We need a robot vacuum cleaner that also wipes the floor with a damp cloth. The buyers live in small flats with hard floors and a few thin rugs, and most have never owned one. It starts from a key or a remote and finds its own way, with no phone or network. Plan on 50,000 a year. The maker is a plastics moulder: tools open in one line, with plain side slides if there's no way round them but no lifters or collapsing cores, and assembly is by hand at benches.

It has to get under furniture with 90 mm below it, pass a 330 mm gap between chair legs and turn on the spot in 360 mm (anything soft may bend). Empty, it should stay under 2.5 kg. It carries a quarter litre of dust (0.1 kg) and 0.23 kg of water, and owners must empty and refill it without tools and without turning it over. I want at least 900 Pa of suction, 0.2 m/s or better, and an hour and a half on a charge at about 25 W. The electrics run at 14.4 V. Fully loaded it must climb onto a 5 mm rug. It mustn't fall down stairs, and it should nudge furniture, not ram it. Hair will get everywhere, so keep it out of the drives.

It uses our existing dock: 19 V, 0.6 A, a 38 kHz infrared beacon, and two contacts under the robot, 56 mm apart and 39 mm in from its front edge. It should find the dock itself and be full again within eight hours.

# The design

**What the brief asks in numbers**

Loaded, the robot weighs 2.2 + 0.1 + 0.23 = 2.53 kg, or 24.8 N. The hardest job for the drive is the rug. A 65 mm wheel on a 5 mm step has a lever of √(32.5² − 27.5²) = 17.3 mm. If the two wheels carry all the weight, each needs 12.4 N × 17.3 mm = 0.21 N·m.

**1. A round body, 295 mm across and 78 mm high**

A square nose sweeps corners better. But to turn within 360 mm its corners must stay within 180 mm of the axle's middle, which limits it to about 255 mm wide. A disc uses the space better. The axle lies 12 mm behind the disc's centre, so the rigid body turns within 2 × (147.5 + 11.9) = 319 mm. Two side brushes reach into the corners instead, 36 mm past the rim on the diagonal.

**2. Vacuum first, then wipe**

From front to back lie the caster, battery, suction slot, bin, fan, and water tank with cloth. The bin stands right over the slot, sealed by foam, and lifts out under a lid. A rear drawer would need a duct from the slot, through the space that the fan and tank use. The tank slides out at the back, over the cloth that it feeds.

The bin's inside is about 118 × 65 × 53 mm. Less the inlet duct, front notch and filter, that leaves about 300 ml.

**3. As large a fan as fits upright**

Floor and deck leave 58 mm, and the scroll round a 50 mm impeller is 55 mm tall. At 16,000 rpm the tip runs at 42 m/s, and ½ × 1.2 × 42² gives about 1,050 Pa. A 45 mm impeller at that speed would give some 850 Pa, too little. The shaft needs 8 mN·m × 1,676 rad/s = 13 W, from an 18 W vented motor. Rubber rings carry the fan at both ends.

**4. Sixty to one, in three spur stages**

- **Ratio:** 50/10 × 52/12 × 44/16 = 59.6. Two stages would need 7.7 each, and at module 0.8 on a 12-tooth pinion the last gear would be 74 mm across, larger than the wheel.
- **Torque:** the 12 V, 5,600 rpm motor gives about 20 mN·m per ampere. Held to 0.33 A and with 80% gear efficiency, that makes about 0.3 N·m at the wheel, against 0.21 needed.
- **Speed:** 80 rpm is 0.27 m/s.
- **Teeth:** 0.3 N·m puts 17 N on the output gear, about 16 MPa at the root over its 4.4 mm face. Acetal and nylon gears alternate.
- **Axle:** the wheel's middle lies 10 mm outside the middle of the outer bush. 12.4 N there bends the 3.96 mm steel axle at 20 MPa.
- **Hair:** a ring on the wheel overlaps the gear cover's nose, and the case joint is lapped.

**5. Wheels that follow the floor**

Fixed axles would lose drive when the belly hangs on an edge. Here each motor, gearbox and wheel rocks as one arm and can drop 21 mm. A 10 N spring, 34.5 mm above the pivot, presses the wheel down with 10 × 34.5 / 54.9 = 6.3 N. The body outweighs both springs, so on flat floor the arms rest on their upper stops and the ride height is fixed. A switch reports a hanging wheel.

The caster's cheeks are 36° ramps that lift the nose onto a rug.

**6. Water without a pump**

A pump would add a motor, a lead and a hose. Instead, felt wicks and fibre rods lead water to a strip above the cloth. The tank has no open vent. Air enters through a valve that opens at 800 Pa, while the 62 mm of water down to the cloth gives only 610 Pa, so a standing robot shouldn't leak at a steady temperature. Air that warms in a half-full tank grows by 125 / 293 = 0.4 ml per kelvin and pushes out as much water; whether the cloth holds it is to be tested.

**7. Finding the way and stopping in time**

Four infrared boards look down and two look ahead. A middle board has a third forward pair and two beacon receivers, one each side of a hood that shades one of them unless the dock lies nearly dead ahead. Pulses from both wheel motors give distance and heading.

The bumper moves 3.5 mm on two springs, each 1.9 N at rest and 2.9 N at the stop. They absorb 2 × 2.4 × 3.5 = 17 mJ, but at full speed the robot carries 92 mJ. The forward eyes must therefore slow it to about 0.1 m/s before contact.

**8. Power and leads**

Four 18650 cells hold 14.4 V × 3.5 Ah = 50 Wh. The charger gives 0.58 A, so the bulk charge lasts 6.0 h. Each kind of lead on the main board has its own plug size. All 23 cores from the upper shell end in one plug, with a loop long enough to stand the shell beside the chassis. A free loop follows each arm.

**Making**

- **ABS, injection moulded:** housings, lid, tank, wheels and fan. Where a snap hook needs an undercut, steel passes through a window in line with it, so no lifter is needed.
- **PC, moulded:** bin, button and bumper window, which must be clear or pass infrared.
- **Acetal and nylon, moulded:** gears, brush gearboxes and hubs, caster and latch.
- **Rubber and silicone, pressed:** scraper, fan rings, plug and wick rings. The tyres are TPE moulded over the wheels.
- **Foam, felt, film and cloth:** die-cut.
- **Metal:** headed steel axles and caster stem, stamped and nickelled brass charging pads, coiled springs.
- **FR4, reflow-soldered:** the 11 circuit boards.
- **Bought:** motors, brass pinions, sintered bushes, pins, pack, switches, connectors, fine filter, bristles, O-rings, magnets, air valve, fibre rods, tapes and screws.

**Assembly and service**

1. Build the wheel arms, brush drives, fan, bin and tank at separate benches.
2. Fit the pads, stair sensors, power switch, caster, nozzle and scraper to the chassis.
3. Lay in the arms, screw the hoods over them, then hook on the springs and add the drop switches.
4. Add the brush drives, main board, battery, door and fan, and plug in the leads.
5. Build the shell with lid, bumper, boards and switches. Set the tank in place, connect the shell's plug, lower the shell and drive six screws from below.
6. Fit the brushes, mop and bin.

The bin, filters, tank, mop and caster come out by hand. A side brush needs one screw undone, and the battery door four.

**Check against the brief**

- **Under 90 mm, through 330 mm, turning in 360 mm:** met, at 78, 295 and 319 mm. Bristles reach 2.5 mm past each side and bend when it turns.
- **Under 2.5 kg:** budget 2.2 kg, to be weighed.
- **Dust:** met, about 300 ml.
- **Water, 0.23 kg:** not shown yet. The sum passes by only 9 ml, on an estimate, so the volume must be taken from the model and measured. How damp the wicks keep the cloth is to be tested too. The inside is an estimated 250 ml, or 250 / 44 = 5.7 ml per millimetre, but the filler opens 2 mm below the ceiling, so 11 ml of air stays in when the tank is filled level. That leaves 239 ml; a tank 4 mm lower would hold 216 ml, 14 ml too little. The latch's barbs end 1 mm under the deck, in a pocket of the rim with an upright face, since the rim's slope would press them down.
- **Emptying and filling:** met, both from above or behind, without tools.
- **900 Pa:** about 1,050 Pa calculated, to be tested. The exhaust slots total some 205 mm², half the fan's eye, and may cost suction.
- **0.2 m/s:** met, 0.27 m/s.
- **25 W for 1.5 h at 14.4 V:** met by calculation. The full running budget of 1.8 A is 26 W and empties the pack in 3.5 / 1.8 = 1.9 h, which leaves a fifth for ageing. 2.6 Ah cells of the same size would last only 1.44 h.
- **5 mm rug:** missed when it is met at an angle. Torque is enough. The tyres need a friction coefficient of 0.63, to be tested. A narrow raised strip, or a rug met at an angle, may catch the brush hubs, which hang 3.4 mm above the floor: past about 15° they reach the rug before the caster's ramps do. The hubs must rise 2 mm, to 5.4 mm, together with their drives and the floor between, whose dishes must widen to take in the bristles' sleeves; the room above the motors and the climb at an angle have to be checked.
- **Stairs:** the front sensors look down 13 mm ahead of the roller, or 50 ms at full speed. Just after reversing, the roller still points forward and reaches the edge first. Nothing looks down behind, so the robot may only back over floor that it has just crossed. Before it turns or goes on, the controller therefore rolls it forward on that floor until the roller trails again; how far is to be tested. Set on the dock by hand, it has crossed none, so the manual must keep stairs away from where it backs out. To be tested, above all on dark floors, which send little light back.
- **Furniture:** a nudge only if the eyes see it, so missed for the rest. Black chair legs are the weak case, to be tested. For legs that they miss, the bumper needs a soft face for the other 92 − 17 = 75 mJ, set in so that the front edge stays 39 mm ahead of the dock's contacts, its thickness, and the room for it in front of the bumper's screw posts, to be worked out.
- **Hair:** the wheel and gearbox seals are to be tested.
- **Key or remote:** the key and the remote's receiver sit on a small board under the front cover. The handset is still to be chosen. No phone or network is needed, but how well it finds its way round a flat is to be tested.
- **Dock:** the contacts match, 56 mm apart and 147.5 − 108.3 = 39 mm in from the front edge, and so does the 19 V input. Whether the charger and the electronics together stay within the dock's 0.6 A has to be worked out. Homing is to be tested.
- **Eight-hour charge:** 3.5 / 0.58 = 6.0 h, plus the final taper, to be tested.
- **Tooling:** met, with side slides only. For 50,000 a year by hand, the assembly time and the number of benches are still to be worked out.

**Open points**

These hold up its release.

- **Not in the model below yet:** higher brush hubs and soft bumper face.
- **To be worked out:** the tank's volume, from the model, and whether the dock's 0.6 A is enough.
- **To be tested:** how far it must roll forward after backing.

design.py (build123d, millimetres) builds the pieces and their assembly, and ends with product, the parts list, where each made piece names the folder of its shop programs. Its other words: bodies: what moves as one, the first standing still; joins: how the copies of a body hold; joints: a tree, each at 0 in the pose drawn; stops: copies that meet at the end of a range; couples: gears, screws, belts and cables; followers: pushed along until they touch; rolls: how it runs on the floor; springs: their two ends; cables: drawn only; order: each copy with the way it comes from, and how far; show: about six seconds of the product at work; along: threaded on before the wire is fixed; limbs: a latch, tab or flap that bends as part of its piece; yearly: how many are made in a year; spec: the ratings, loads, sizes and flows of such a product; drives: what moves each axis; tools: tool points with their payload. Part 1 of 4:

FILE: design.py
"""Round robot vacuum and mop, 295 x 78. The front is +y, the axles lie along x, the lid stands open."""
import functools
import math

from build123d import *


# ---------------------------------------------------------------- moulding and screws
WALL = 2
SKIN = 2.5  # deck and lugs
DRAFT = 1
RIB_DRAFT = 0.6
GATE_ROOM = 0.6  # for a gate's vestige: a flat at one end of the window, and a relief in the gear cover over the output gear
PRESS, PIN_PRESS = 0.04, 0.03  # under the knurls of shafts and pins; plain pins are shut in at both ends
BUSH_PRESS, RING_PRESS, PLUG_PRESS = 0.08, 0.4, 0.6  # on the diameter
SEAL_T, SEAL_SQUEEZE = 3, 1  # soft open-cell foam seals of the bin's two ports
HOOK_W, HOOK_BARB = 3, 0.7  # snap hooks under the deck
SMALL, LARGE = 2.2, 2.9  # thread-forming screws
PILOT = {SMALL: 1.7, LARGE: 2.3}
CLEAR = {SMALL: 2.5, LARGE: 3.2}
BOSS = {SMALL: 4.6, LARGE: 6}

# ---------------------------------------------------------------- body
BODY_R, HEIGHT = 147.5, 78
BELLY, FLOOR = 9.5, 12.5  # the chassis floor's two faces
SEAM = 19  # between chassis and upper shell
SKIRT_R, SKIRT_TOP = 131, 17.7
DECK, RIM = 73, 76
CEILING = DECK - SKIN
RIM_OUTSIDE = [(140.3, DECK), (141.2, RIM, 0.8), (144.8, RIM, 2), (146.2, 66, 40)]
RIM_INSIDE = [(143.9, 67.5), (142.3, CEILING)]
SPLIT = [(127, 4.5), (140.5, -2.3)]  # where the rear wall ends and the bumper's zone begins
DECK_R, CHASSIS_R = 127, 136.5  # their front halves
TUB_R, TUB_WALL, TUB_END, TUB_FRONT, TUB_TOP, BAFFLE_Y = 132.3, 1.8, -35, 54, 69.9, -58.3  # the chassis's inner wall
UPSTAND_X = (57, 67)  # where it carries the bumper's nose
PILLARS = [(49.5, 68), (74, -45), (126, -56)]  # shell screws, each side
PILLAR_TOP = 62

# ---------------------------------------------------------------- lid, front cover and button
LID_R, LID_EDGE, COVER_EDGE = 133, 57.7, 58.5
LID_UNDER, LID_PANEL, BORDER_R, BORDER_Y, BORDER_SLOPE = 74, 75.5, 123, 37, 2.4
CROWN = [(LID_R, 76.3, 0.8), (121, HEIGHT, 60)]
SCOOP_Y, SCOOP_W, SCOOP_L, SCOOP_DEPTH = -129, 24, 23, 1.9
HINGE_X, HINGE_Y, HINGE_Z = 94, 68, 69
LID_OPEN, LID_STOP = 92, 96
NECK_W, NECK_OUT, NECK_IN, NECK_END, NECK_HUB, NECK_DRAFT = 10.4, 24.2, 19, 255, 3.4, 2
HINGE_PIN, HINGE_RING, RING_SEAT = (3, 18), 1, (4.6, 1.2)  # an O-ring in each eye, squeezed by a fifth, brakes the lid
DETENT, DETENT_Y, DETENT_Z, DETENT_BITE, DETENT_NOSE = (2.2, 7), HINGE_Y - 5, (52.7, 54.7), 0.8, 0.7  # a tongue under the deck clicks behind each neck and keeps the lid shut
COVER_SCREWS = [(76, 68), (63, 95)]
COVER_FOOT = 68
BUTTON_Y, BUTTON_D, BUTTON_TRAVEL, BUTTON_FLOAT = 101, 18, 0.25, 0.5
KEY_BOARD, KEY_SCREW_X, KEY_BOARD_TOP, KEY_H = (36, 22), 14, 64, 5

# ---------------------------------------------------------------- bumper
BUMPER_GAP, BUMPER_TRAVEL, BUMPER_ROCK = 4, 3.5, 0.9
FLANGE_R, FLANGE_TOP, FLANGE_UNDER = 131.5, 72.6, 70.2
STRIP_R, STRIP_UNDER = 138.5, 15.5
STRIP_POST_R, STRIP_POST_ANGLES, STRIP_POST_ROOM = 139.6, (7, 82), (6.8, 5.2)
WINDOW_ANGLE, WINDOW_Z = 45, (55, 65)
TAB_X, TAB_Y, TAB_FOOT = (30, 55), 103, 60
WEB_Y = 127  # a web from tab to tab stiffens the nose over the window
GUIDE, GUIDE_D, GUIDE_FOOT = (42, 113), 6, FLANGE_UNDER - SKIN - 0.3  # a washer-head screw in each guide peg carries its tab
BUMP_SPRING_X, BUMP_SPRING_Z, BUMP_SPRING_L, BUMP_SPRING_D, SPRING_PEG = 34, 65, 16, 5, 2.5
BUMP_SWITCH_X, FINGER_X, FINGER_Y = 50, (39.5, 45), 89  # a finger reaches round each switch and holds it pressed
EYE_R, EYE_ANGLES, EYE_Z, EYE_REACH = 119.5, (52, 128, 90), 61.5, 140  # two infrared boards and the dock board look ahead through hoods that end at the window

# ---------------------------------------------------------------- dust bin
BIN_X, BIN_FRONT, BIN_REAR, BIN_CORNER = 63, 19.5, -53.5, 9
BIN_Y = (BIN_FRONT + BIN_REAR) / 2
BIN_NOTCH_X, BIN_NOTCH_Y = 18, 8.3
BIN_FOOT, BIN_RIM, BIN_TOP = 15, 70, 73.3
BIN_WALL, BIN_INSET, BIN_DRAFT, BIN_PLAY = 1.8, 2.4, 0.8, 0.5
BIN_HINGE_X, KNUCKLE_R, KNUCKLE_Y = -68, 3.2, (7.6, 11.6)
BIN_PIN = (2, 24)
CATCH_X, CATCH_W, CATCH_T, CATCH_Z, CATCH_BITE = 63.8, 20, 1.25, 56.5, 1
CATCH_OPEN = 5.5
RECESSES = [(-13, 13, 15, 35.4, 60), (-18, 18, -66, -50, 62.5), (-73, -60, -33, 1, 60), (60, 69.5, -32, -1, 50.5)]  # x, y and floor
INLET_W, INLET_Y, INLET_TOP = 66, (-13, -1), 33
FLAP_PEGS = [(x, -12) for x in (-22, 0, 22)]
FILTER, FILTER_GRIP, FILTER_GUIDE_TOP = (76, 51, 13), 10, 55
FILTER_KEY, FILTER_FIN, CARTRIDGE_PLAY = (1.5, 3), 28, 0.25  # ribs on its sides let it in one way round only
FILTER_SEAL_T, FILTER_GAP = 2, 1.45
WELL_RIB_X, WELL_RIB_TOP = 40, 17.5  # ramps at the well's foot and on the bin's rim draw it against the fan's seal in its last 5 mm
FILM = 0.2
BIN_LABEL, BIN_LABEL_AT = (100, 49), (-4.3, -22.4)
PANEL_INSET, PANEL_DEPTH = 5.4, 0.4  # the label lies in a sunk panel of the cover
GRIP_W, GRIP_Y, GRIP_T = 34.4, -55.5, 2.5  # the ledge that the bin is lifted by

# ---------------------------------------------------------------- water tank and mop
TANK_R, TANK_X, TANK_FRONT = 147.1, 115.4, -75
TANK_FOOT, TANK_SEAM, TANK_TOP = 19.3, 21.3, 67
TANK_WALL, TANK_DRAFT, TANK_PLAY = 1.8, 1.1, 0.4
TANK_NOTCH_X, TANK_NOTCH_Y, TANK_NOTCH_R = 58, -126, 38
LATCH_X, LATCH_WINDOW_X = 21, 16
LATCH_BACK, LATCH_FACE, LATCH_POCKET, LATCH_SILL, LATCH_TRAVEL = -136, -143, 35.3, 43.5, 3
LATCH_SPRING_D, LATCH_SPRING_L, LATCH_RIB_X = 5, 9, 4.8
LATCH_LIP, LATCH_LIP_Z, LATCH_CORNER = (31, 2.6), 49.2, 1.5
RIDGE_W, RIDGE_TOP = 35, 27.5  # for the thumb
TICK_START, TICKS = 226.8, [(61, 4.8), (50, 2.5), (38.5, 2.5), (29.5, 2.5)]  # height and degrees
TANK_LABEL_Z, TANK_LABEL_ANGLES = (25, 61), (-81, -41.5)
WICK, WICK_D, WICK_T, WICK_SEAT, WICK_RING_H = (73, -95), 6, 6, 8, 3
WICK_TOP = TANK_FOOT + WICK_T
FEEDER_L, FEEDER_TUBE, SPREADER, SPREADER_Y = 15, 8.4, (10, 1.5), -60  # fibre rods lead the water from the wicks to a felt strip across the cloth
DRAINS, DRAIN_D = [(20, -128), (39, -123), (60, -109)], 3  # of the tank's bay
RAIL_X, RAIL_END, RAIL_DEPTH = 64.5, -124, 2.5  # two ribs of the shell run in grooves of the tank's top
DIRECTOR = (0.6, 0.4)  # the ridge on the tank's floor that melts in the ultrasonic weld
FILLER, FILLER_D, FILLER_HEADING = (-90, -96), 13, -40
PLUG_TAB, PLUG_STUD, FINGER_WELL = 15, (-15, 4), (16.5, 14, 6)  # along that heading: the tab's end; the tether's stud and its hole; the well's place, width and depth
VALVE_D, VALVE_FLANGE, VALVE_L = 3.2, (4.6, 0.7), 6
MOP_R, MOP_CENTRE, MOP_X, MOP_FRONT, MOP_RAMP = 142, 18, 83, -29.5, 7.5
MOP_Z, MOP_T, MOP_TAB = 3.3, 3, (83, 89, -88, -78)
MOP_HOOK, MOP_HOOK_W, MOP_BARB, MOP_LEDGE = (46, -65), 14, 0.8, 24
TAPES = [(40, -46), (-40, -46), (0, -106)]
TAPE, CLOTH_T = (74, 14, 0.9), 3.5  # the tapes lie in recesses, so the whole plate presses the cloth by 0.2

# ---------------------------------------------------------------- wheel drives
WHEEL_D, WHEEL_W, TRACK, RIM_D, TREADS = 65, 15, 225, 55, 20
FINE, COARSE = 0.5, 0.8  # gear modules
PINION, FIRST, SECOND, OUTPUT, BRUSH_GEAR = 10, (50, 12), (52, 16), 44, 60  # teeth
SHIFTS = (0.4, 0.3, 0.15)  # of each stage's pinion; its wheel has the opposite
FIRST_AT = FINE * (PINION + FIRST[0]) / 2
SECOND_AT = FIRST_AT + FINE * (FIRST[1] + SECOND[0]) / 2
ARM = SECOND_AT + COARSE * (SECOND[1] + OUTPUT) / 2
PLANES = [(3, 6), (6.6, 10.1), (10.6, 15)]  # of the three meshes, from the motor's face
WEBS = (1.6, 1.8, 2)  # of the three gears; each is gated in its web's recess, off the thrust faces
GEAR_PIN, GEAR_BORE, END_PLAY = 2, 2.12, 0.2
ARM_PIN, BOX_PIN, ARM_PINS = (GEAR_PIN, 14), (GEAR_PIN, 12), [(FIRST_AT, 1.2), (SECOND_AT, 3)]  # and where each pin's foot stands
CASE_X, PIVOT_Y, PIVOT_Z = 85, 43, 28.5
ARM_RISE = math.degrees(math.asin((WHEEL_D / 2 - PIVOT_Z) / ARM))
AXLE_Y = PIVOT_Y - ARM * math.cos(math.radians(ARM_RISE))
ARM_DROP = 22
CASE_RIM, CASE_ENDS, CASE_SCREWS = 15.5, (15.5, 21), [(-11.9, 0), (40, 16.2), (40, -16.2)]
SLEEVE_D, TRUNNION_D, HORN_T = 28.4, 8, 3
HORN = (10, 34.5)  # behind and above the pivot
FIN = 80.5  # the stop fin's end, behind the pivot
AXLE_D, AXLE_END_D, AXLE = 3.96, 3.6, (2.3, 25, 33)
BUSH = (4, 8, 4)
WELL_X, WELL_Y = (84.6, 105, 122), (-46.5, 25, 60)
HOOD_UNDER = WHEEL_D / 2 + CASE_ENDS[1]
HOOD_TOP = HOOD_UNDER + WALL
HOOD_SCREWS, HOOD_WEBS = [(79.2, 16), (110.4, 55), (100, -52)], [(2, 0), (-2, 0), (0, 2)]
HORN_X = CASE_X + CASE_RIM - HORN_T / 2
HOOK_Y, HOOK_POST, HORN_EYE, ARM_SPRING_D = -19, 3, 2.5, 5.5
HOOK_RIB, HOOK_RIB_END = (3, 0.5), -2  # its height at the hook and at its end: it falls away under the spring, which dips when the wheel hangs
HORN_SLOT_END = PIVOT_Y - 1  # clear of the horn: the roof over the axle is the arm's upper stop
DROP_SWITCH_X, FLAG = 90, 20  # the horn's flag presses the switch this far behind the pivot, when the wheel hangs
ENCODER_Z, ENCODER_R, ENCODER_EAR, MAGNET = -31.8, 11.5, (8, 22), (14, 2.5)
WHEEL_MOTOR = dict(d=24.4, length=30.8, boss=6.4, shaft=2, screws=8.5, thread=3, tabs=8.5)
MOTOR_SCREW_L, MOTOR_THREAD, PITCH = 4, 2.5, {2.5: 0.45, 3: 0.5}  # with a locking patch; 2 mm go into the can

# ---------------------------------------------------------------- side brushes and caster
BRUSH, BRUSH_HEADING, BRUSH_R = (78, 80), 138, 72
BRUSH_AT = FIRST_AT + FINE * (FIRST[1] + BRUSH_GEAR) / 2
BOX_RIM, BOX_PLATE, BOX_ENDS = 10.5, 1.8, (13, 17.6)
BOX_TOP = FLOOR + BOX_PLATE + BOX_RIM
BOX_SCREWS, BOX_POSTS = [(-9.6, 0), (BRUSH_AT + 18.8, 0)], [(21.5, 15.8), (21.5, -15.8)]  # two screws shut the box; it is screwed down on two posts of the chassis
SPINDLE_D, SPINDLE_HEX, SPINDLE_BOSS = 8, 5.5, 11.5
HUB_TOP, HUB_SEAT, HUB_FOOT, HUB_DISH = 10.1, 7, 3.6, (22, 11.1)  # it turns in a dish of the floor
TUFT_ROOT, TUFT_DROOP = (9, 7.2), 12
BRUSH_MOTOR = dict(d=32, length=19.5, boss=6.4, shaft=2, screws=8.5, thread=2.5, tabs=11)
CASTER_Y, CASTER_WELL, CASTER_ROOF, CASTER_BOSS, TRAIL = 113, 34, 23, 36, 7.5  # with this trail and the stem's long bearing it swivels dry
ROLLER_D, ROLLER_W, ROLLER_PIN, STEM_D, STEM_FOOT = 16, 10, (2, 16), 4, 17
FORK_FOOT, SKID_Z, SKID_ANGLE = 11.5, 3, 36  # the cheeks are ramps that meet a sill ahead of the roller

# ---------------------------------------------------------------- fan
FAN_Y, FAN_Z, IMPELLER_D, EYE_D, BLADES = -69, 40.5, 50, 24, 9
SCROLL_R, SCROLL_AT, SCROLL_SWEEP, SCROLL_WALL, SCROLL_DEPTH = 29, (4, -3), 102, 1.6, 15  # two volutes, each of which opens from 1.3 to 8.5 round the impeller
FAN_NECK, FAN_NECK_D, FAN_PORT, FAN_BACK = 16.1, 31, 24.6, SCROLL_DEPTH + WALL
FAN_SCREW_ANGLES, FAN_VENT, FAN_VENT_X = (48, -8), (3.2, 8), 9  # the impeller draws cooling air through the motor and these vents
IMPELLER_Z = (3, 4.4, 11, 12.3)  # shroud and back disc
MOUNT_D, MOUNT_L, MOUNT_FLANGE, CRADLE_T = 35, 7, 2, 2.4
CRADLES = [FAN_Y + MOUNT_FLANGE + CRADLE_T / 2, FAN_Y - FAN_BACK - MOUNT_FLANGE - CRADLE_T / 2]
FAN_MOTOR = dict(d=27.7, length=32.6, boss=10, shaft=2.3, screws=8, thread=2.5, tabs=9)
LOUVRES, LOUVRE = [(87 + 4.2 * k, -66.3) for k in range(8)], (2.6, 11)

# ---------------------------------------------------------------- underside and electrics
NOZZLE_TOP, NOZZLE_SCREW = BIN_FOOT - SEAL_T, (44, -4)
SCRAPER_X, SCRAPER_Y, SCRAPER_WING, SCRAPER_ANGLE, SCRAPER_T, SCRAPER_COLLAR = 44, -19.5, 24, 50, 1.5, 1.2
BATTERY, BATTERY_Y, BATTERY_Z, BAY_TOP, BAY_PLAY, BAY_WALL = (78, 68, 19.5), 58.6, 12.7, 32.7, 0.5, 1.6  # four 18650 cells with their tabs, and the protection board along one side
PACK_SOCKET, PACK_PAD, BAY_WINDOW = (20, 70), (10, 7, 1), (13.5, 26.5, 26, 81)  # the pack's plug comes down with it and is pulled in the bay
DOOR_SCREWS = [(46, 28), (46, 81)]
PAD, PAD_SIZE, PAD_T, PAD_SEAT, PAD_SCREW, PAD_WIRE = (28, 108.3), (14, 11), 0.4, 17.5, 8.8, 5
POWER_SWITCH = (-102, -65)
HARNESS_X, CLIPS = -72, (4, -22)  # the fan's and the switch's leads run along the floor
PCB = 1.6
SENSOR, SENSOR_HOLE, SENSOR_EYES, CLIFF_Z = (21, 11), -7.5, 3.6, 21
EYE_PITCH, EYE_BORE, SEPTUM, SEPTUM_PIN = 6.4, 4.2, (1.8, 9.4, 1.8), (3.5, 1.6)  # sender and receiver have a tube each; the wall between them reaches the board and is pinned to it
DOCK_BOARD, BEACON_X = (36, 11), 10.4  # a receiver on each side of the middle hood gives the dock's bearing
SENSOR_CORES, KEY_CORES = [(-3.6, y) for y in (2, 0, -2, -4)], [(x, -8.5) for x in (-3, -1, 1, 3, 5)]  # where the leads are soldered
DOCK_CORES = [(x, -4.2) for x in (6.7, 4.7, 2.7, -2.7, -4.7, -6.7)]
CLIFFS = [(31, 119, 0), (115.5, 40, -90)]  # the board's middle and its heading
BOARD, BOARD_Y, BOARD_Z = (74, 76), 74, 40
BOARD_SCREWS, BOARD_RESTS = [(32.5, 40.5), (19, 87)], [(10, 102.5)]
SWITCH, SWITCH_OFFSET, SWITCH_PINS, SWITCH_TAIL = (13.3, 5.3, 6.5), 2.8, (-4, 0, 4), 3.5  # D2HW size; the offset is the plunger's from the middle
SWITCH_FREE, SWITCH_STROKE, SWITCH_PRESSED = 2.2, 2.1, 1.5  # it changes over at 0.8
SWITCH_END, SWITCH_GAP = SWITCH[0] / 2 - SWITCH_OFFSET, SWITCH_FREE - SWITCH_PRESSED
SERIES = {"ZH": (1.5, 3.5, 4.5, 1), "PH": (2, 4.5, 6, 1), "PHD": (2, 5, 6, 2), "XH": (2.5, 5.75, 7, 1)}  # JST pitch, body depth, height and rows
EDGE_ROW = [("wheel", "PH", 5, 52), ("drop", "PH", 3, 63.5), ("side cliff", "PH", 4, 74), ("brush", "PH", 2, 83.5), ("front cliff", "PH", 4, 93)]
SOCKETS = {  # series, ways, place and heading on the main board; each kind of lead has a size of its own
    **{f"{side} {name}": (series, ways, sign * 32.5, y, 90) for side, sign in (("right", 1), ("left", -1)) for name, series, ways, y in EDGE_ROW},
    "shell": ("PHD", 24, 0, 107.5, 0), "dock": ("ZH", 2, -22, 107.5, 0),
    "battery": ("XH", 3, 20, 41, 0), "fan": ("XH", 2, -7, 41, 0), "switch": ("XH", 4, -20, 41, 0)}


# ================================================================ sketches and features that the pieces share
def cos(angle):
    return math.cos(math.radians(angle))


def sin(angle):
    return math.sin(math.radians(angle))


def tan(angle):
    return math.tan(math.radians(angle))


def turned(point, angle):
    return point[0] * cos(angle) - point[1] * sin(angle), point[0] * sin(angle) + point[1] * cos(angle)


def both(*points):
    """The points on the right side, then their twins on the left."""
    return [(sign * p[0], *p[1:]) for sign in (1, -1) for p in points]


def pair(*solids):
    return [*solids, *(solid.mirror(Plane.YZ) for solid in solids)]


def outline(*points):
    """A polygon; a third number rounds that corner."""
    with BuildSketch() as sketch:
        with BuildLine():
            Polyline(*[p[:2] for p in points], close=True)
        make_face()
        for p in points:
            if len(p) > 2:
                fillet(sketch.vertices().sort_by_distance((*p[:2], 0))[0], p[2])
    return sketch.sketch


def rect(x0, x1, y0, y1, radius=0):
    with BuildSketch() as sketch:
        with Locations(((x0 + x1) / 2, (y0 + y1) / 2)):
            RectangleRounded(x1 - x0, y1 - y0, radius) if radius else Rectangle(x1 - x0, y1 - y0)
    return sketch.sketch


def centred(at, size, radius=0):
    return rect(at[0] - size[0] / 2, at[0] + size[0] / 2, at[1] - size[1] / 2, at[1] + size[1] / 2, radius)


def discs(points, d):
    with BuildSketch() as sketch:
        with Locations(*points):
            Circle(d / 2)
    return sketch.sketch


def pear(length, radii, inset=0):
    """Two circles, length apart along x, and their tangents."""
    r0, r1 = radii[0] - inset, radii[1] - inset
    way = 90 + math.degrees(math.asin((r1 - r0) / length))
    with BuildSketch() as sketch:
        with BuildLine():
            small = ThreePointArc(turned((r0, 0), way), (-r0, 0), turned((r0, 0), -way))
            large = ThreePointArc((length + r1 * cos(way), -r1 * sin(way)), (length + r1, 0), (length + r1 * cos(way), r1 * sin(way)))
            Line(small @ 1, large @ 0)
            Line(large @ 1, small @ 0)
        make_face()
    return sketch.sketch


def prism(sketch, z0, z1, angle=0, on=Plane.XY):
    """The sketch at z0 drawn to z1; it narrows on the way by the draft angle."""
    way = 1 if z1 > z0 else -1
    with BuildPart() as feature:
        extrude(Pos(0, 0, z0) * sketch, abs(z1 - z0), dir=(0, 0, way))
        if angle:
            sides = feature.faces().filter_by(lambda face: face.bounding_box().size.Z > 0.01)
            draft(sides, Plane((0, 0, z0), z_dir=(0, 0, way)), angle)
    return feature.part if on is Plane.XY else on * feature.part


def lathe(*points, arc=360):
    """The (radius, height) outline turned about z."""
    with BuildPart() as feature:
        revolve(Plane.XZ * outline(*points), Axis.Z, arc)
    return feature.part


def pegs(points, d, z0, z1, angle=0, on=Plane.XY):
    """Round posts or holes, d across at z0."""
    peg = lathe((0, z0), (d / 2, z0), (d / 2 - abs(z1 - z0) * tan(angle), z1), (0, z1))
    return [on * (Pos(*p[:2]) * peg) for p in points]


def cut(*solids):
    add(list(solids), mode=Mode.SUBTRACT)


def pilots(points, screw, top, bottom):
    """Cored holes for thread-forming screws, with a lead-in."""
    r, way = PILOT[screw] / 2 + 0.04, 1 if bottom > top else -1
    hole = lathe((0, top), (r + 0.3, top), (r, top + 0.3 * way), (r - abs(bottom - top) * tan(RIB_DRAFT), bottom), (0, bottom))
    return [Pos(*p) * hole for p in points]


def seat(at, d, floor, mouth, grip=2.9):
    """A press seat without draft, and a lead-in from there to its mouth."""
    end = floor + math.copysign(grip, mouth - floor)
    return Pos(*at) * lathe((0, floor), (d / 2, floor), (d / 2, end), (d / 2 + 0.15, mouth), (0, mouth))


def bosses(points, screw, top, root, bottom=None):
    """Screw bosses from their top to their root, cored as far as bottom."""
    add(pegs(points, BOSS[screw], top, root, -RIB_DRAFT))
    cut(*pilots(points, screw, top, root if bottom is None else bottom))


def switch_holder(x, face, way, foot, lip):
    """A slot for a microswitch on end, whose plunger points along y (way = 1) or against it; the back is slit for its pins."""
    half, back = SWITCH[1] / 2 + 0.1, face - way * (SWITCH[2] + 0.1)
    walls = rect(x - half - 1.2, x + half + 1.2, *sorted((face + way * 1.3, back - way * 1.2)))
    room = rect(x - half, x + half, *sorted((face + way * 0.1, back))) + centred((x, back), (2.6, 4))
    return prism(walls, lip, foot - math.copysign(0.5, lip - foot), -RIB_DRAFT) - prism(room, foot, lip + math.copysign(1, lip - foot), -RIB_DRAFT)


def teeth(module, count, shift, half_turn=False):
    """A spur gear with 20 degree flanks and a backlash of 0.14 modules to the pair; a tooth points along x, or with half_turn a gap."""
    pitch = module * count / 2
    base, tip, root = pitch * cos(20), pitch + module * (1 + shift), pitch - module * (1.25 - shift)

    def flank(r, side, at):
        roll = math.acos(min(base / r, 1))
        half = (math.pi / 2 + 2 * shift * tan(20) - 0.07) / count + tan(20) - math.radians(20) - math.tan(roll) + roll
        return turned((r, 0), at + side * math.degrees(half))

    foot, step = max(base, root), 360 / count
    radii, edges = (foot, foot + 0.45 * (tip - foot), tip), []
    for k in range(count):
        at = (k + 0.5 * half_turn) * step
        edges += [Edge.make_three_point_arc(*[flank(r, side, at) for r in radii]) for side in (-1, 1)]
        edges += [Edge.make_line(flank(tip, -1, at), flank(tip, 1, at)), Edge.make_line(flank(root, 1, at), flank(root, -1, at + step))]
        if root < base:
            edges += [Edge.make_line(flank(root, side, at), flank(base, side, at)) for side in (-1, 1)]
    return Face(Wire(edges))


ORIGIN = [(0, 0)]
ALONG_X = Plane.YZ  # sketches in (y, z), drawn along +x
REARWARD = Plane.XZ  # sketches in (x, z), drawn along -y
FORWARD = Plane((0, 0, 0), x_dir=(-1, 0, 0), z_dir=(0, 1, 0))


# ================================================================ upper shell
BUMP_SWITCH_Y, BUMP_SWITCH_Z = FINGER_Y + SWITCH_GAP, CEILING - SWITCH_END  # where each plunger leaves its switch
DROP_SWITCH_Y, DROP_SWITCH_Z = PIVOT_Y - FLAG - SWITCH_GAP, HOOD_TOP + SWITCH_END
DETENT_X = HINGE_X - NECK_W / 2 - 0.2  # the tongue's face is the side of the hinge slot
EYES = list(zip(EYE_ANGLES, (SENSOR, SENSOR, DOCK_BOARD), (SENSOR_EYES, SENSOR_EYES, 0)))  # bearing, board, and where its pair of eyes lies on it


def ahead_of_split(shift=0):
    (x0, y0), (x1, y1) = SPLIT
    right = [(x0 - 6, y0 + 3 + shift), (x1, y1 + shift), (BODY_R + 8, y1 + shift), (BODY_R + 8, BODY_R + 8)]
    return outline(*right, *[(-x, y) for x, y in reversed(right)])


def tank_plan(inset=0):
    r, x, front = TANK_R - inset, TANK_X - inset, TANK_FRONT - inset
    with BuildSketch() as plan:
        Circle(r)
        add(rect(-x, x, -2 * r, front), mode=Mode.INTERSECT)
        add(rect(-TANK_NOTCH_X - inset, TANK_NOTCH_X + inset, TANK_NOTCH_Y - inset, 0, TANK_NOTCH_R + inset), mode=Mode.SUBTRACT)
        fillet(plan.vertices().group_by(Axis.Y)[-1], 5 - inset)
    return plan.sketch


def bay_wall_plan(thick):
    """The wall round the tank's front and ends."""
    with BuildSketch() as plan:
        add(tank_plan(-TANK_PLAY - thick))
        add(tank_plan(-TANK_PLAY), mode=Mode.SUBTRACT)
        Circle(BODY_R, mode=Mode.INTERSECT)
    return plan.sketch


@functools.cache
def shell_openings():
    """The bumper's zone, the tank's opening and the fan's notch, all open downward."""
    with BuildSketch() as zone:
        add(ahead_of_split())
        Circle(DECK_R, mode=Mode.SUBTRACT)
    half = TANK_X + TANK_PLAY
    mouth = prism(rect(-half, half, -BODY_R - 5, -85), SEAM - 1, TANK_TOP + TANK_PLAY, TANK_DRAFT)
    r = FAN_NECK_D / 2 + 2
    notch = prism(outline((-r - 1, FLOOR - 1), (r + 1, FLOOR - 1), (r, FAN_Z + r, r - 1), (-r, FAN_Z + r, r - 1)), -BIN_REAR - 2, -BIN_REAR + 4, on=REARWARD)
    return prism(zone.sketch, RIM + 1, SEAM - 1, -RIB_DRAFT), mouth, notch


def shell_core():
    """The room under the shell, up to the middle of its skin."""
    return lathe((0, SEAM - 1), (BODY_R - 1.1, SEAM - 1), (145, 67.5), (142.5, DECK - 1.2), (0, DECK - 1.2))


def bin_front_wall(z):
    return BIN_FRONT - BIN_INSET - (BIN_RIM - z) * tan(BIN_DRAFT)


def well_plan(grow):
    return rect(-BIN_X - grow, BIN_X + grow, BIN_REAR - grow, BIN_FRONT + grow, BIN_CORNER + grow)


@functools.cache
def shell_hollows():
    """What is open upward: the bin's well, its four recesses, the cups of the cover's screws and the windows over spring pegs, snap hooks and detents."""
    face = [(bin_front_wall(z) + 0.1, z) for z in (FLOOR - 2, WELL_RIB_TOP)]
    rib = prism(outline(*face, (BIN_FRONT + 1, WELL_RIB_TOP + 10), (BIN_FRONT + 1, FLOOR - 2)), WELL_RIB_X - 3, WELL_RIB_X + 3, on=ALONG_X)
    rib &= prism(centred((WELL_RIB_X, BIN_FRONT), (1.4, 12)), WELL_RIB_TOP + 10, FLOOR - 2, -RIB_DRAFT)
    well = prism(well_plan(BIN_PLAY), DECK + 0.5, FLOOR - 1, BIN_DRAFT) - pair(rib)
    recesses = [prism(rect(*r[:4], 1), DECK + 0.5, r[4], 2) for r in RECESSES]
    cups = pegs(both(*COVER_SCREWS), BOSS[SMALL] + 0.7, DECK + 0.5, COVER_FOOT, DRAFT)
    y = TAB_Y - BUMP_SPRING_L
    windows = pair(prism(rect(BUMP_SPRING_X - 3, BUMP_SPRING_X + 3, y, y + 6), BUMP_SPRING_Z, DECK + 0.5, -RIB_DRAFT))
    over_barbs = [at * prism(rect(0, 2.2, -HOOK_W / 2 - 0.3, HOOK_W / 2 + 0.3), under, DECK + 0.5, -RIB_DRAFT) for at, under in deck_hooks()]
    over_detents = pair(prism(rect(DETENT_X, DETENT_X + 3, DETENT_Y - DETENT[1] - 0.5, DETENT_Y + DETENT_NOSE + 0.3), DETENT_Z[1], DECK + 0.5, -RIB_DRAFT))
    return [well, *recesses, *cups, *windows, *over_barbs, *over_detents]


def eye_holder(angle):
    return Rot(0, 0, angle - 90) * Pos(0, EYE_R)


def lid_detent():
    """A tongue beside the hinge slot. Bent by 0.4, its barb's 35 degree flank draws the lid shut; 3 N at the lid's edge open it."""
    (thick, wide), (foot, top), y = DETENT, DETENT_Z, DETENT_Y
    side = HINGE_X - NECK_W / 2 + (LID_UNDER + 1 - foot - 1) * tan(NECK_DRAFT)
    tip = side + DETENT_BITE
    crest = y + DETENT_NOSE - (DETENT_BITE + 0.2) / tan(35)
    barb = outline((DETENT_X - 1, y), (DETENT_X + 0.1, y), (DETENT_X + 0.1, y + DETENT_NOSE), (side - 0.2, y + DETENT_NOSE), (tip, crest), (tip, y - 1.6),
                   (DETENT_X - 1, y - 1.6 - (tip - DETENT_X + 1) / tan(30)))
    return prism(rect(DETENT_X - thick, DETENT_X + 0.1, y - wide, y), foot, CEILING + 0.5, -RIB_DRAFT) + prism(barb, foot, top, -RIB_DRAFT)


def deck_hooks():
    """Each hook's place, with x toward what it holds, and the height of its barb."""
    switches = [Pos(s * (BUMP_SWITCH_X - SWITCH[1] / 2 - 0.05), BUMP_SWITCH_Y + 2.6) * Rot(0, 0, 90 - 90 * s) for s in (1, -1)]
    eyes = [eye_holder(angle) * Pos(0, -0.05) * Rot(0, 0, 90) for angle in EYE_ANGLES]
    return [(at, CEILING - SWITCH[0] - 0.1) for at in switches] + [(at, EYE_Z - SENSOR[1] / 2 - 0.1) for at in eyes]


def deck_hook(under):
    root, tip = CEILING + 0.5, under - 2.2
    side = outline((-1.5, root), (0.1, root), (0.1, under), (HOOK_BARB, under), (HOOK_BARB - 0.02, under - 0.5), (-0.3, tip), (-1.1, tip))
    return prism(side, -HOOK_W, HOOK_W, on=REARWARD) & prism(centred((0, 0), (6, HOOK_W)), tip, root, -RIB_DRAFT)


def spring_peg(y0, y1):
    return pegs([(BUMP_SPRING_X, BUMP_SPRING_Z)], BUMP_SPRING_D - 1.6, -y0, -y1, 3, on=REARWARD)[0]


def cradle(y, foot, root):
    """A rib from the split at the fan's axis to its root, with a half-round seat for a fan mount."""
    with BuildPart() as rib:
        add(prism(centred((0, y), (MOUNT_D + 6, CRADLE_T - 0.6)), foot, root, -RIB_DRAFT))
        cut(*pegs([(0, FAN_Z)], MOUNT_D - 0.5, -y - 3, -y + 3, on=REARWARD))
    return rib.part


def eye_place(angle):
    """A board stands across this bearing with its parts outward; the origin lies between its two eyes."""
    out = (cos(angle), sin(angle), 0)
    return Plane((EYE_R * out[0], EYE_R * out[1], EYE_Z), x_dir=(-out[1], out[0], 0), z_dir=out).location


def make_shell():
    zone, mouth, notch = shell_openings()
    root = CEILING + 0.5
    with BuildPart() as shell:
        add(lathe((0, DECK), *RIM_OUTSIDE, (BODY_R, SEAM), (BODY_R - 2.3, SEAM), *RIM_INSIDE, (0, CEILING)))
        cut(zone, mouth, prism(rect(-7.5, 7.5, -RIM_INSIDE[0][0], LATCH_BACK), TANK_TOP, CEILING, RIB_DRAFT))  # the last is an upright face for the latch's barbs
        # bin well and finger recesses
        add(prism(well_plan(BIN_PLAY + WALL), root, FLOOR + 0.2, BIN_DRAFT))
        cut(notch)
        add([prism(rect(x0 - WALL, x1 + WALL, y0 - WALL, y1 + WALL, 3), root, z - WALL, 2) for x0, x1, y0, y1, z in RECESSES])
        # tank bay with ribs that guide the tank and hold it down, and the fan's upper cradles
        add((prism(bay_wall_plan(1.2), SEAM, root, -RIB_DRAFT) - prism(tank_plan(-TANK_PLAY), SEAM - 1, TANK_TOP + TANK_PLAY, TANK_DRAFT)) & shell_core())
        ribs = ((RAIL_X, RAIL_END, TANK_FRONT - 2, TANK_TOP - RAIL_DEPTH), (100, -100, -74.5, TANK_TOP))
        add(pair(*[prism(rect(x - 0.6, x + 0.6, y0, y1), z + TANK_PLAY, root, -DRAFT) for x, y0, y1, z in ribs]))
        add([prism(centred((0, y), (length, 1.2)), COVER_FOOT - 2, root, -DRAFT) for y, length in ((58, 170), (79, 132))])  # deck ribs
        add([cradle(CRADLES[0], FAN_Z + 0.2, RECESSES[1][4] - 1), cradle(CRADLES[1], FAN_Z + 0.2, root)])
        # cups for the front cover, seats of the bumper's springs, switches and guides
        add(pegs(both(*COVER_SCREWS), BOSS[SMALL] + 4.4, root, COVER_FOOT - 1.8, DRAFT))
        y = TAB_Y - BUMP_SPRING_L
        add(pair(prism(rect(BUMP_SPRING_X - 4, BUMP_SPRING_X + 4, y - 1.8, y), BUMP_SPRING_Z - 3.5, root, -RIB_DRAFT)))
        holder = switch_holder(BUMP_SWITCH_X, BUMP_SWITCH_Y, -1, CEILING, TAB_FOOT)
        opening = rect(FINGER_X[0], BUMP_SWITCH_X + 1.9, FINGER_Y - 3, BUMP_SWITCH_Y + SWITCH[2] - 0.8)  # for the finger and the hook
        add(pair(holder - prism(opening, CEILING, TAB_FOOT - 1, -RIB_DRAFT)))
        add([*[at * deck_hook(under) for at, under in deck_hooks()], *pair(lid_detent())])
        cut(*shell_hollows())
        add(pair(spring_peg(y - 0.5, y + SPRING_PEG)))
        add(pair(prism(centred((DROP_SWITCH_X, DROP_SWITCH_Y - SWITCH[2] / 2), (6, 1.2)), HOOD_TOP + SWITCH[0] + 0.3, root, -DRAFT)))  # keep the drop switches down
        add(pegs(both(GUIDE), GUIDE_D, GUIDE_FOOT, root))
        cut(*pilots(both(GUIDE), LARGE, GUIDE_FOOT, DECK))
        # slotted posts of the infrared boards
        for angle, (wide, high), offset in EYES:
            at = eye_holder(angle) * Pos(offset, 0)
            add([at * prism(rect(x - 1.4, x + 1.4, -1.4, PCB + 1.4), EYE_Z - high / 2 + 0.5, root, -RIB_DRAFT) for x in (-wide / 2 - 0.2, wide / 2 + 0.2)])
            cut(at * prism(rect(-wide / 2 - 0.1, wide / 2 + 0.1, -0.1, PCB + 0.1), EYE_Z - high / 2, EYE_Z + high / 2))
        bosses(both(*PILLARS), LARGE, PILLAR_TOP, root)
        bosses(both((KEY_SCREW_X, BUTTON_Y)), SMALL, KEY_BOARD_TOP, root)
        # hinge slots and the holes for the button and the cover's screws
        half = NECK_W / 2 + 0.2
        cut(*pair(prism(rect(HINGE_X - half, HINGE_X + half, HINGE_Y - NECK_OUT - 0.6, HINGE_Y), CEILING - 1, DECK + 1),
                  prism(rect(HINGE_X - 10, HINGE_X + 22, DETENT_Y + 0.2, HINGE_Y + 5.5), CEILING - 1, DECK + 1)))
        cut(*pegs([(0, BUTTON_Y)], BUTTON_D - 1, CEILING - 1, DECK + 1), *pegs(both(*COVER_SCREWS), CLEAR[SMALL], COVER_FOOT - 3, COVER_FOOT + 1))
    return shell.part


# ================================================================ lid, front cover and button
LID_SHUT = Pos(0, -HINGE_Y, -HINGE_Z)  # the lid is drawn shut, about its hinge
RING_X = HINGE_X + NECK_W / 2 - 0.2 - RING_SEAT[1]


def scoop(grow=0):
    """The finger scoop under the lid's free edge: a shallow spindle along y."""
    across = ((SCOOP_W / 2) ** 2 + SCOOP_DEPTH ** 2) / (2 * SCOOP_DEPTH)
    with BuildPart() as spindle:
        with BuildSketch(Plane.YZ):
            with BuildLine():
                arc = ThreePointArc((-1.5 * SCOOP_L, across + grow - 2.25 * SCOOP_DEPTH), (0, across + grow), (1.5 * SCOOP_L, across + grow - 2.25 * SCOOP_DEPTH))
                Polyline(arc @ 1, (1.5 * SCOOP_L, 0), (-1.5 * SCOOP_L, 0), arc @ 0)
            make_face()
        revolve(axis=Axis.Y, revolution_arc=70)
    return Pos(0, SCOOP_Y, LID_UNDER + SCOOP_DEPTH - across) * Rot(0, -35, 0) * spindle.part


def lid_bevel(x0, x1):
    bevel = outline((LID_EDGE - 4.4, LID_UNDER - 1), (LID_EDGE + 2, LID_UNDER - 1), (LID_EDGE + 2, HEIGHT - 0.6), (LID_EDGE, HEIGHT - 0.6))
    return LID_SHUT * prism(bevel, x0, x1, on=ALONG_X)


@functools.cache
def lid_hollows():
    """The sunk panel, the scoop and the bevel that lets the straight edge clear the front cover."""
    edge = BORDER_R + BORDER_SLOPE / 2
    with BuildPart() as panel:
        add(lathe((0, LID_UNDER - 1), (edge, LID_UNDER - 1), (edge, LID_UNDER), (edge - BORDER_SLOPE, LID_PANEL), (0, LID_PANEL)))
        fade = outline((BORDER_Y, DECK - 1), (BORDER_Y, LID_UNDER), (BORDER_Y - 12, LID_PANEL + 0.5), (LID_R, LID_PANEL + 0.5), (LID_R, DECK - 1))
        cut(prism(fade, -LID_R, LID_R, on=ALONG_X))
        for z, grow in ((DECK - 0.5, -1), (LID_PANEL + 0.5, BORDER_SLOPE + 1.2)):  # the scoop's rim
            with BuildSketch(Plane((0, SCOOP_Y, z))):
                Ellipse(SCOOP_W / 2 + grow, SCOOP_L + grow)
        loft(mode=Mode.SUBTRACT)
    return [LID_SHUT * panel.part, LID_SHUT * scoop(), lid_bevel(-LID_R, LID_R)]


@functools.cache
def neck_crook():
    """The room inside a gooseneck and round its eye."""
    stop = turned((COVER_EDGE - HINGE_Y, DECK - HINGE_Z), LID_STOP)  # meets the front cover's edge
    under = LID_UNDER - HINGE_Z
    with BuildSketch() as crook:
        Circle(NECK_IN)
        add(outline((-25, under), (7, under), (7, 0), (0, 0), (-1.5, -2), stop, (stop[0] - 5, stop[1] - 15), (-25, -25)), mode=Mode.INTERSECT)
        Circle(NECK_HUB, mode=Mode.SUBTRACT)
    return prism(crook.sketch, HINGE_X - NECK_W / 2 - 0.5, HINGE_X + NECK_W / 2 + 0.5, on=ALONG_X)


def neck_eye(reach):
    """The pin's bore and, at its outer end, the O-ring's seat."""
    r, seat_r = HINGE_PIN[0] / 2 + 0.08, RING_SEAT[0] / 2
    return ALONG_X * lathe((0, HINGE_X - NECK_W / 2 - 0.5), (r, HINGE_X - NECK_W / 2 - 0.5), (r, RING_X), (seat_r, RING_X), (seat_r, reach), (0, reach))


def gooseneck():
    under = LID_UNDER - HINGE_Z
    with BuildSketch() as side:
        Circle(NECK_OUT)
        add(rect(-NECK_OUT, 0, 0, under + 1))
        add(outline((-30, under + 0.5), (-16, under + 0.5), (-16, 0), (3.3, 0), (3, -11), (-1, -20.5), turned((NECK_OUT, 0), NECK_END), (-7, -30), (-30, -30)), mode=Mode.INTERSECT)
        Circle(NECK_HUB)
    with BuildPart() as neck:
        add(prism(side.sketch, HINGE_X - NECK_W, HINGE_X + NECK_W, on=ALONG_X))
        add(prism(centred((HINGE_X, 0), (NECK_W, 70)), under + 1, -30, NECK_DRAFT), mode=Mode.INTERSECT)
        cut(neck_crook(), neck_eye(HINGE_X + NECK_W))
        spine = pegs(ORIGIN, 2 * NECK_OUT - 4.6, 0, LID_R, on=ALONG_X)[0]
        cut(*[prism(centred((HINGE_X + x, -15), (1.4, 24)), -11, -26, -RIB_DRAFT) - spine for x in (-1.7, 1.7)])  # two grooves leave three ribs
    return neck.part


def make_lid():
    with BuildPart() as plate:
        add(lathe((0, LID_UNDER), (LID_R, LID_UNDER), *CROWN, (0, HEIGHT)))
        add(scoop(1.9) & pegs(ORIGIN, 2 * LID_R - 0.4, LID_UNDER + 1, HEIGHT)[0])
        cut(prism(rect(-LID_R, LID_R, LID_EDGE, LID_R + 1), DECK, HEIGHT + 1))
    with BuildPart() as lid:
        add(LID_SHUT * plate.part)
        cut(*lid_hollows())
        add(pair(gooseneck()))
    return lid.part


def cover_pin_hole(reach):
    return pegs([(HINGE_Y, HINGE_Z)], HINGE_PIN[0] - PRESS, HINGE_X - 10, reach, on=ALONG_X)[0]


@functools.cache
def cover_hollow():
    return lathe((0, DECK - 1), (LID_R - WALL, DECK - 1), (LID_R - WALL, DECK + 1.5), (120, HEIGHT - 2.2), (0, HEIGHT - 2.2)) & prism(rect(-LID_R, LID_R, COVER_EDGE + WALL, LID_R), DECK - 1, HEIGHT)


def make_front_cover():
    root = HEIGHT - 2
    with BuildPart() as cover:
        add(lathe((0, DECK), (LID_R + 0.1, DECK), *CROWN, (0, HEIGHT)))
        add(prism(outline((COVER_EDGE, DECK), (LID_R + 1, DECK), (LID_R + 1, HEIGHT + 1), (COVER_EDGE + 2.2, HEIGHT + 1), (COVER_EDGE + 0.1, HEIGHT - 1.1)), -LID_R, LID_R, on=ALONG_X), mode=Mode.INTERSECT)
        cut(cover_hollow())
        cheek = outline((HINGE_Y - 4.5, root), (HINGE_Y - 4, HINGE_Z - 4, 3.5), (HINGE_Y + 4, HINGE_Z - 4, 3.5), (HINGE_Y + 4.5, root))
        for x in (HINGE_X - NECK_W / 2 - 1.9, HINGE_X + NECK_W / 2 + 1.9):
            add(pair(prism(cheek, x - 3, x + 3, on=ALONG_X) & prism(centred((x, HINGE_Y), (3.4, 12)), root, HINGE_Z - 5, RIB_DRAFT)))
        bosses(both(*COVER_SCREWS), SMALL, COVER_FOOT, root)
        cut(*pair(cover_pin_hole(HINGE_X + 10)), *pegs([(0, BUTTON_Y)], BUTTON_D + 0.5, DECK, HEIGHT + 1))
    return cover.part


BUTTON_FLANGE = HEIGHT - 2.2 - BUTTON_FLOAT


def make_button():  # it rests on the key, free of the cover
    r, under = BUTTON_D / 2, BUTTON_FLANGE
    with BuildPart() as button:
        add(lathe((0, HEIGHT - 0.1), (r, HEIGHT - 0.1, 0.5), (r, under), (r + 1.5, under), (r + 1.5, under - 1.2), (r - 1.4, under - 1.2), (r - 1.4, HEIGHT - 1.7),
                  (1.1, HEIGHT - 1.7), (1, KEY_BOARD_TOP + KEY_H), (0, KEY_BOARD_TOP + KEY_H)))
    return button.part


# ================================================================ bumper
BUMPER_INSIDE, WINDOW_BACK = BODY_R - 2.3, 96


def sector(r0, r1, a0, a1):
    with BuildSketch() as sketch:
        Circle(r1)
        Circle(r0, mode=Mode.SUBTRACT)
        add(outline((0, 0), *[turned((2 * r1, 0), a) for a in (a0, (a0 + a1) / 2, a1)]), mode=Mode.INTERSECT)
    return sketch.sketch


@functools.cache
def behind_bumper():
    with BuildSketch() as rear:
        Rectangle(2 * BODY_R + 10, 2 * BODY_R + 10)
        add(ahead_of_split(BUMPER_GAP), mode=Mode.SUBTRACT)
    return prism(rear.sketch, RIM + 1, STRIP_UNDER - 1, -RIB_DRAFT)


def window_opening(shrink=0):
    """It widens forward."""
    x = BODY_R * sin(WINDOW_ANGLE) - shrink
    return prism(rect(-x, x, WINDOW_Z[0] + shrink, WINDOW_Z[1] - shrink, 4 - shrink), -WINDOW_BACK, -BODY_R - 3, -RIB_DRAFT, on=REARWARD)


def bumper_room(grow=0):
    return lathe((0, SKIRT_TOP - 1), (BUMPER_INSIDE + grow, SKIRT_TOP - 1), (BUMPER_INSIDE + grow, SKIRT_TOP), (RIM_INSIDE[0][0] + grow, RIM_INSIDE[0][1]), (0, RIM_INSIDE[0][1]))


def strip_posts():
    return both(*[turned((STRIP_POST_R, 0), a) for a in STRIP_POST_ANGLES])


def make_bumper():
    with BuildPart() as bumper:
        add(lathe((FLANGE_R, FLANGE_TOP), (RIM_OUTSIDE[0][0], FLANGE_TOP), *RIM_OUTSIDE[1:], (BODY_R, SKIRT_TOP), (BUMPER_INSIDE, SKIRT_TOP), RIM_INSIDE[0],
                  (RIM_INSIDE[1][0], FLANGE_UNDER), (FLANGE_R, FLANGE_UNDER)))
        cut(behind_bumper(), window_opening() - bumper_room(-0.5))
        # two tabs run under the deck; their slots are the stops, their lugs take the springs, and their fingers let go of the switches at a knock
        (x0, x1), (f0, f1), tip = TAB_X, FINGER_X, BUMP_SWITCH_X + 1
        with BuildSketch() as tab:
            add(outline((x0, TAB_Y), (f0, TAB_Y), (f0, FINGER_Y - WALL), (tip, FINGER_Y - WALL), (tip, FINGER_Y), (f1, FINGER_Y), (f1, TAB_Y + 3), (x1, TAB_Y + 3), (x1, BODY_R),
                        (0, BODY_R), (0, WEB_Y), (x0, WEB_Y, 6)))
            Circle(FLANGE_R + 5, mode=Mode.INTERSECT)
            with Locations((GUIDE[0], GUIDE[1] + BUMPER_TRAVEL / 2)):
                SlotCenterToCenter(BUMPER_TRAVEL - 0.4, GUIDE_D + 0.4, rotation=90, mode=Mode.SUBTRACT)
        add(pair(prism(tab.sketch, FLANGE_UNDER - SKIN, FLANGE_UNDER), prism(rect(x0 + 0.2, f0 - 0.2, TAB_Y, TAB_Y + WALL), FLANGE_UNDER - 1, TAB_FOOT, RIB_DRAFT),
                 prism(rect(f0, tip, FINGER_Y - WALL, FINGER_Y), FLANGE_UNDER - SKIN, BUMP_SWITCH_Z - 2, RIB_DRAFT)))
        add(pair(spring_peg(TAB_Y + 0.5, TAB_Y - SPRING_PEG)))
        bosses(strip_posts(), SMALL, PILLAR_TOP, FLANGE_UNDER + 0.4)
    return bumper.part


def septum_pins(at=0):
    return [(at, y) for y in (SEPTUM_PIN[0], -SEPTUM_PIN[0])]


def eye_tubes(at):
    """In a board's frame: the block round its two eyes, the wall that stands between them on the board, and the eyes."""
    wide = EYE_BORE + 2.4
    return centred((at, 0), (EYE_PITCH + wide, wide), wide / 2 - 0.3), centred((at, 0), SEPTUM[:2]), [(at + x, 0) for x in (EYE_PITCH / 2, -EYE_PITCH / 2)]

def hood_bores():
    """They narrow toward the window, so that none of its glare reaches the receiver."""
    return pegs(eye_tubes(0)[2], EYE_BORE, PCB + SEPTUM[2], EYE_REACH - EYE_R, 1.3)


def make_eye_hood():
    block, wall, _ = eye_tubes(0)
    foot, end = PCB + SEPTUM[2], EYE_REACH - EYE_R
    with BuildPart() as hood:
        add([prism(block, foot, end, DRAFT), prism(wall, foot, PCB, DRAFT), prism(wall, foot, foot + 2, DRAFT)])
        add(pegs(septum_pins(), SEPTUM_PIN[1] - 0.1, PCB, HOOK_BARB + 0.05))
        cut(*hood_bores())
    return hood.part


def make_window():
    """z runs forward."""
    upright = FORWARD.location.inverse()
    with BuildPart() as window:
        add(upright * (window_opening(0.1) & bumper_room(2.1)))
        cut(upright * bumper_room(0.2), prism(rect(BODY_R * sin(WINDOW_ANGLE) - GATE_ROOM, BODY_R, *WINDOW_Z), WINDOW_BACK, BODY_R, RIB_DRAFT))
    return window.part


def strip_bores():
    return pegs(strip_posts(), 4.8, PILLAR_TOP - WALL, STRIP_UNDER - 1, -RIB_DRAFT)


def make_bumper_strip():
    with BuildPart() as strip:
        add(lathe((STRIP_R, STRIP_UNDER), (BODY_R - 2.5, STRIP_UNDER), (BODY_R - 0.1, SKIRT_TOP - 0.8), (BODY_R - 0.1, SKIRT_TOP), (BUMPER_INSIDE - 0.2, SKIRT_TOP),
                  (BUMPER_INSIDE - 0.4, SKIRT_TOP + 1.5), (BUMPER_INSIDE - 1.5, SKIRT_TOP + 1.5), (BUMPER_INSIDE - 1.6, SKIRT_TOP), (STRIP_R, SKIRT_TOP)))
        cut(behind_bumper())
        add(pegs(strip_posts(), 7.6, PILLAR_TOP, SKIRT_TOP - 0.8, -RIB_DRAFT) + pegs(strip_posts(), 8.5, SKIRT_TOP - 0.8, STRIP_UNDER))
        cut(*strip_bores(), *pegs(strip_posts(), CLEAR[SMALL], PILLAR_TOP - 3, PILLAR_TOP))
    return strip.part


# ================================================================ water tank
def tank_radius(z):
    return TANK_R - (z - TANK_SEAM) * tan(TANK_DRAFT)


def tank_cone(grow, z0, z1):
    return lathe((0, z0), (tank_radius(z0) + grow, z0), (tank_radius(z1) + grow, z1), (0, z1))


def latch_pocket(grow=0):
    return prism(rect(-LATCH_X - grow, LATCH_X + grow, -BODY_R - 5, LATCH_BACK + grow), LATCH_POCKET - grow, TANK_TOP + 1, -RIB_DRAFT)


FILLER_AT = Pos(*FILLER) * Rot(0, 0, FILLER_HEADING)
PLUG_SEAT = TANK_TOP - 2


def plug_plan(grow):
    """Cap, tether and pull tab."""
    return discs(ORIGIN, FILLER_D + 6 + 2 * grow) + rect(PLUG_STUD[0] - 4 - grow, PLUG_TAB + grow, -4 - grow, 4 + grow, 3.5 + grow)


def tank_dents(grow=0):
    """What is sunk into the tank's top: the plug's recess, the finger well under its tab, and two grooves with a flared mouth."""
    (x, wide, deep), half = FINGER_WELL, 1 + grow
    groove = outline((RAIL_X - half, RAIL_END - 0.6 - grow), (RAIL_X + half, RAIL_END - 0.6 - grow), (RAIL_X + half, TANK_FRONT - 10 - grow / 5), (RAIL_X + half + 5, TANK_FRONT + 1), (RAIL_X - half, TANK_FRONT + 1))
    return [FILLER_AT * prism(plug_plan(0.5 + grow), PLUG_SEAT - grow, TANK_TOP + 1, -3), FILLER_AT * pegs([(x, 0)], wide - 0.6 + 2 * grow, TANK_TOP - deep - grow, TANK_TOP + 1, -3)[0],
            *pair(prism(groove, TANK_TOP - RAIL_DEPTH - grow, TANK_TOP + 1, -DRAFT))]


@functools.cache
def tank_room():
    with BuildPart() as room:
        add(prism(tank_plan(TANK_WALL), TANK_SEAM, TANK_TOP - TANK_WALL, TANK_DRAFT))
        cut(latch_pocket(TANK_WALL), *tank_dents(TANK_WALL))
    return room.part


def make_tank():
    with BuildPart() as tank:
        add(prism(tank_plan(), TANK_SEAM, TANK_TOP, TANK_DRAFT))
        ridge = outline((-RIDGE_W / 2, TANK_SEAM), (RIDGE_W / 2, TANK_SEAM), (RIDGE_W / 2 - 0.4, RIDGE_TOP, 2.5), (0.4 - RIDGE_W / 2, RIDGE_TOP, 2.5))
        add(prism(ridge, -LATCH_FACE, BODY_R + 3, on=REARWARD) & tank_cone(0.9, TANK_SEAM, RIDGE_TOP + 1))
        cut(tank_room(), latch_pocket(), *tank_dents())
        cut(*pegs([FILLER], FILLER_D, PLUG_SEAT - 3, TANK_TOP), FILLER_AT * pegs([(PLUG_STUD[0], 0)], PLUG_STUD[1], PLUG_SEAT - 3, TANK_TOP)[0])
        add(pair(prism(rect(LATCH_RIB_X - 0.6, LATCH_RIB_X + 0.6, LATCH_FACE + 0.4, LATCH_BACK + 0.5), LATCH_POCKET - 0.5, LATCH_POCKET + LATCH_SPRING_L - LATCH_TRAVEL - 0.3, DRAFT)))  # ribs beside the spring
        add(pegs([(0, (LATCH_BACK + LATCH_FACE) / 2)], LATCH_SPRING_D - 1.4, LATCH_POCKET - 0.5, LATCH_POCKET + 2, 5))  # spring spigot
        for z, sweep in TICKS:
            r = tank_radius(z)
            cut(Rot(0, 0, TICK_START) * lathe((r - 0.15, z - 0.3), (r + 1, z - 0.3), (r + 1, z + 0.8), (r - 0.15, z + 0.3), arc=sweep))
    return tank.part


def wick_bores():
    r, grip = WICK_SEAT / 2, TANK_FOOT + 2.9
    return [Pos(*p) * lathe((0, TANK_FOOT), (r, TANK_FOOT), (r, grip), (r - 0.05, WICK_TOP), (0, WICK_TOP)) for p in both(WICK)]


def make_tank_floor():
    (wide, high), middle = DIRECTOR, TANK_WALL / 2
    with BuildPart() as floor:
        add(prism(tank_plan(), TANK_FOOT, TANK_SEAM))
        add(prism(tank_plan(TANK_WALL + 0.15) - tank_plan(TANK_WALL + 1.35), TANK_SEAM, TANK_SEAM + 1.5))  # tongue that locates the weld
        add(prism(tank_plan(middle - wide / 2) - tank_plan(middle + wide / 2), TANK_SEAM, TANK_SEAM + high, 30))  # energy director, as moulded
        add(pegs(both(WICK), WICK_SEAT + 3.4, WICK_TOP + 1.5, TANK_SEAM, -2))
        cut(*wick_bores(), *[prism(centred(p, (WICK_SEAT + 6, 2)), TANK_FOOT + WICK_RING_H, WICK_TOP + 2, -DRAFT) for p in both(WICK)])  # a slot lets the last water in
    return floor.part


def make_wick():
    with BuildPart() as wick:
        with BuildSketch():
            Circle(WICK_D / 2)
        extrude(amount=WICK_T)
    return wick.part


def make_wick_ring():  # it grips the felt
    r, bore = (WICK_SEAT + RING_PRESS) / 2, (WICK_D - RING_PRESS) / 2
    with BuildPart() as ring:
        add(lathe((bore + 0.3, 0), (r, 0), (r, WICK_RING_H - 0.8), (r - 0.4, WICK_RING_H), (bore, WICK_RING_H), (bore, 0.5)))
    return ring.part


PLUG_T = 1.8


def make_plug():
    """The tank has no open vent: it holds its water until the cloth's suction opens the air valve in this plug."""
    r, (x, hole) = FILLER_D / 2, PLUG_STUD
    with BuildPart() as plug:
        add(prism(plug_plan(0), 0, PLUG_T))
        add(lathe((r + PLUG_PRESS / 2, 0), (r + PLUG_PRESS / 2, -3.5), (r - 0.5, -4.5), (r - 1.8, -4.5), (r - 1.8, 0)))
        add(Pos(x, 0) * lathe((0, 0), ((hole + PLUG_PRESS) / 2, 0), ((hole + PLUG_PRESS) / 2, -3), (hole / 2 - 0.6, -4.5), (0, -4.5)))
        cut(*pegs(ORIGIN, VALVE_D - 0.2, -1, PLUG_T), *pegs(ORIGIN, VALVE_FLANGE[0] + 0.2, PLUG_T - VALVE_FLANGE[1], PLUG_T))
    return plug.part
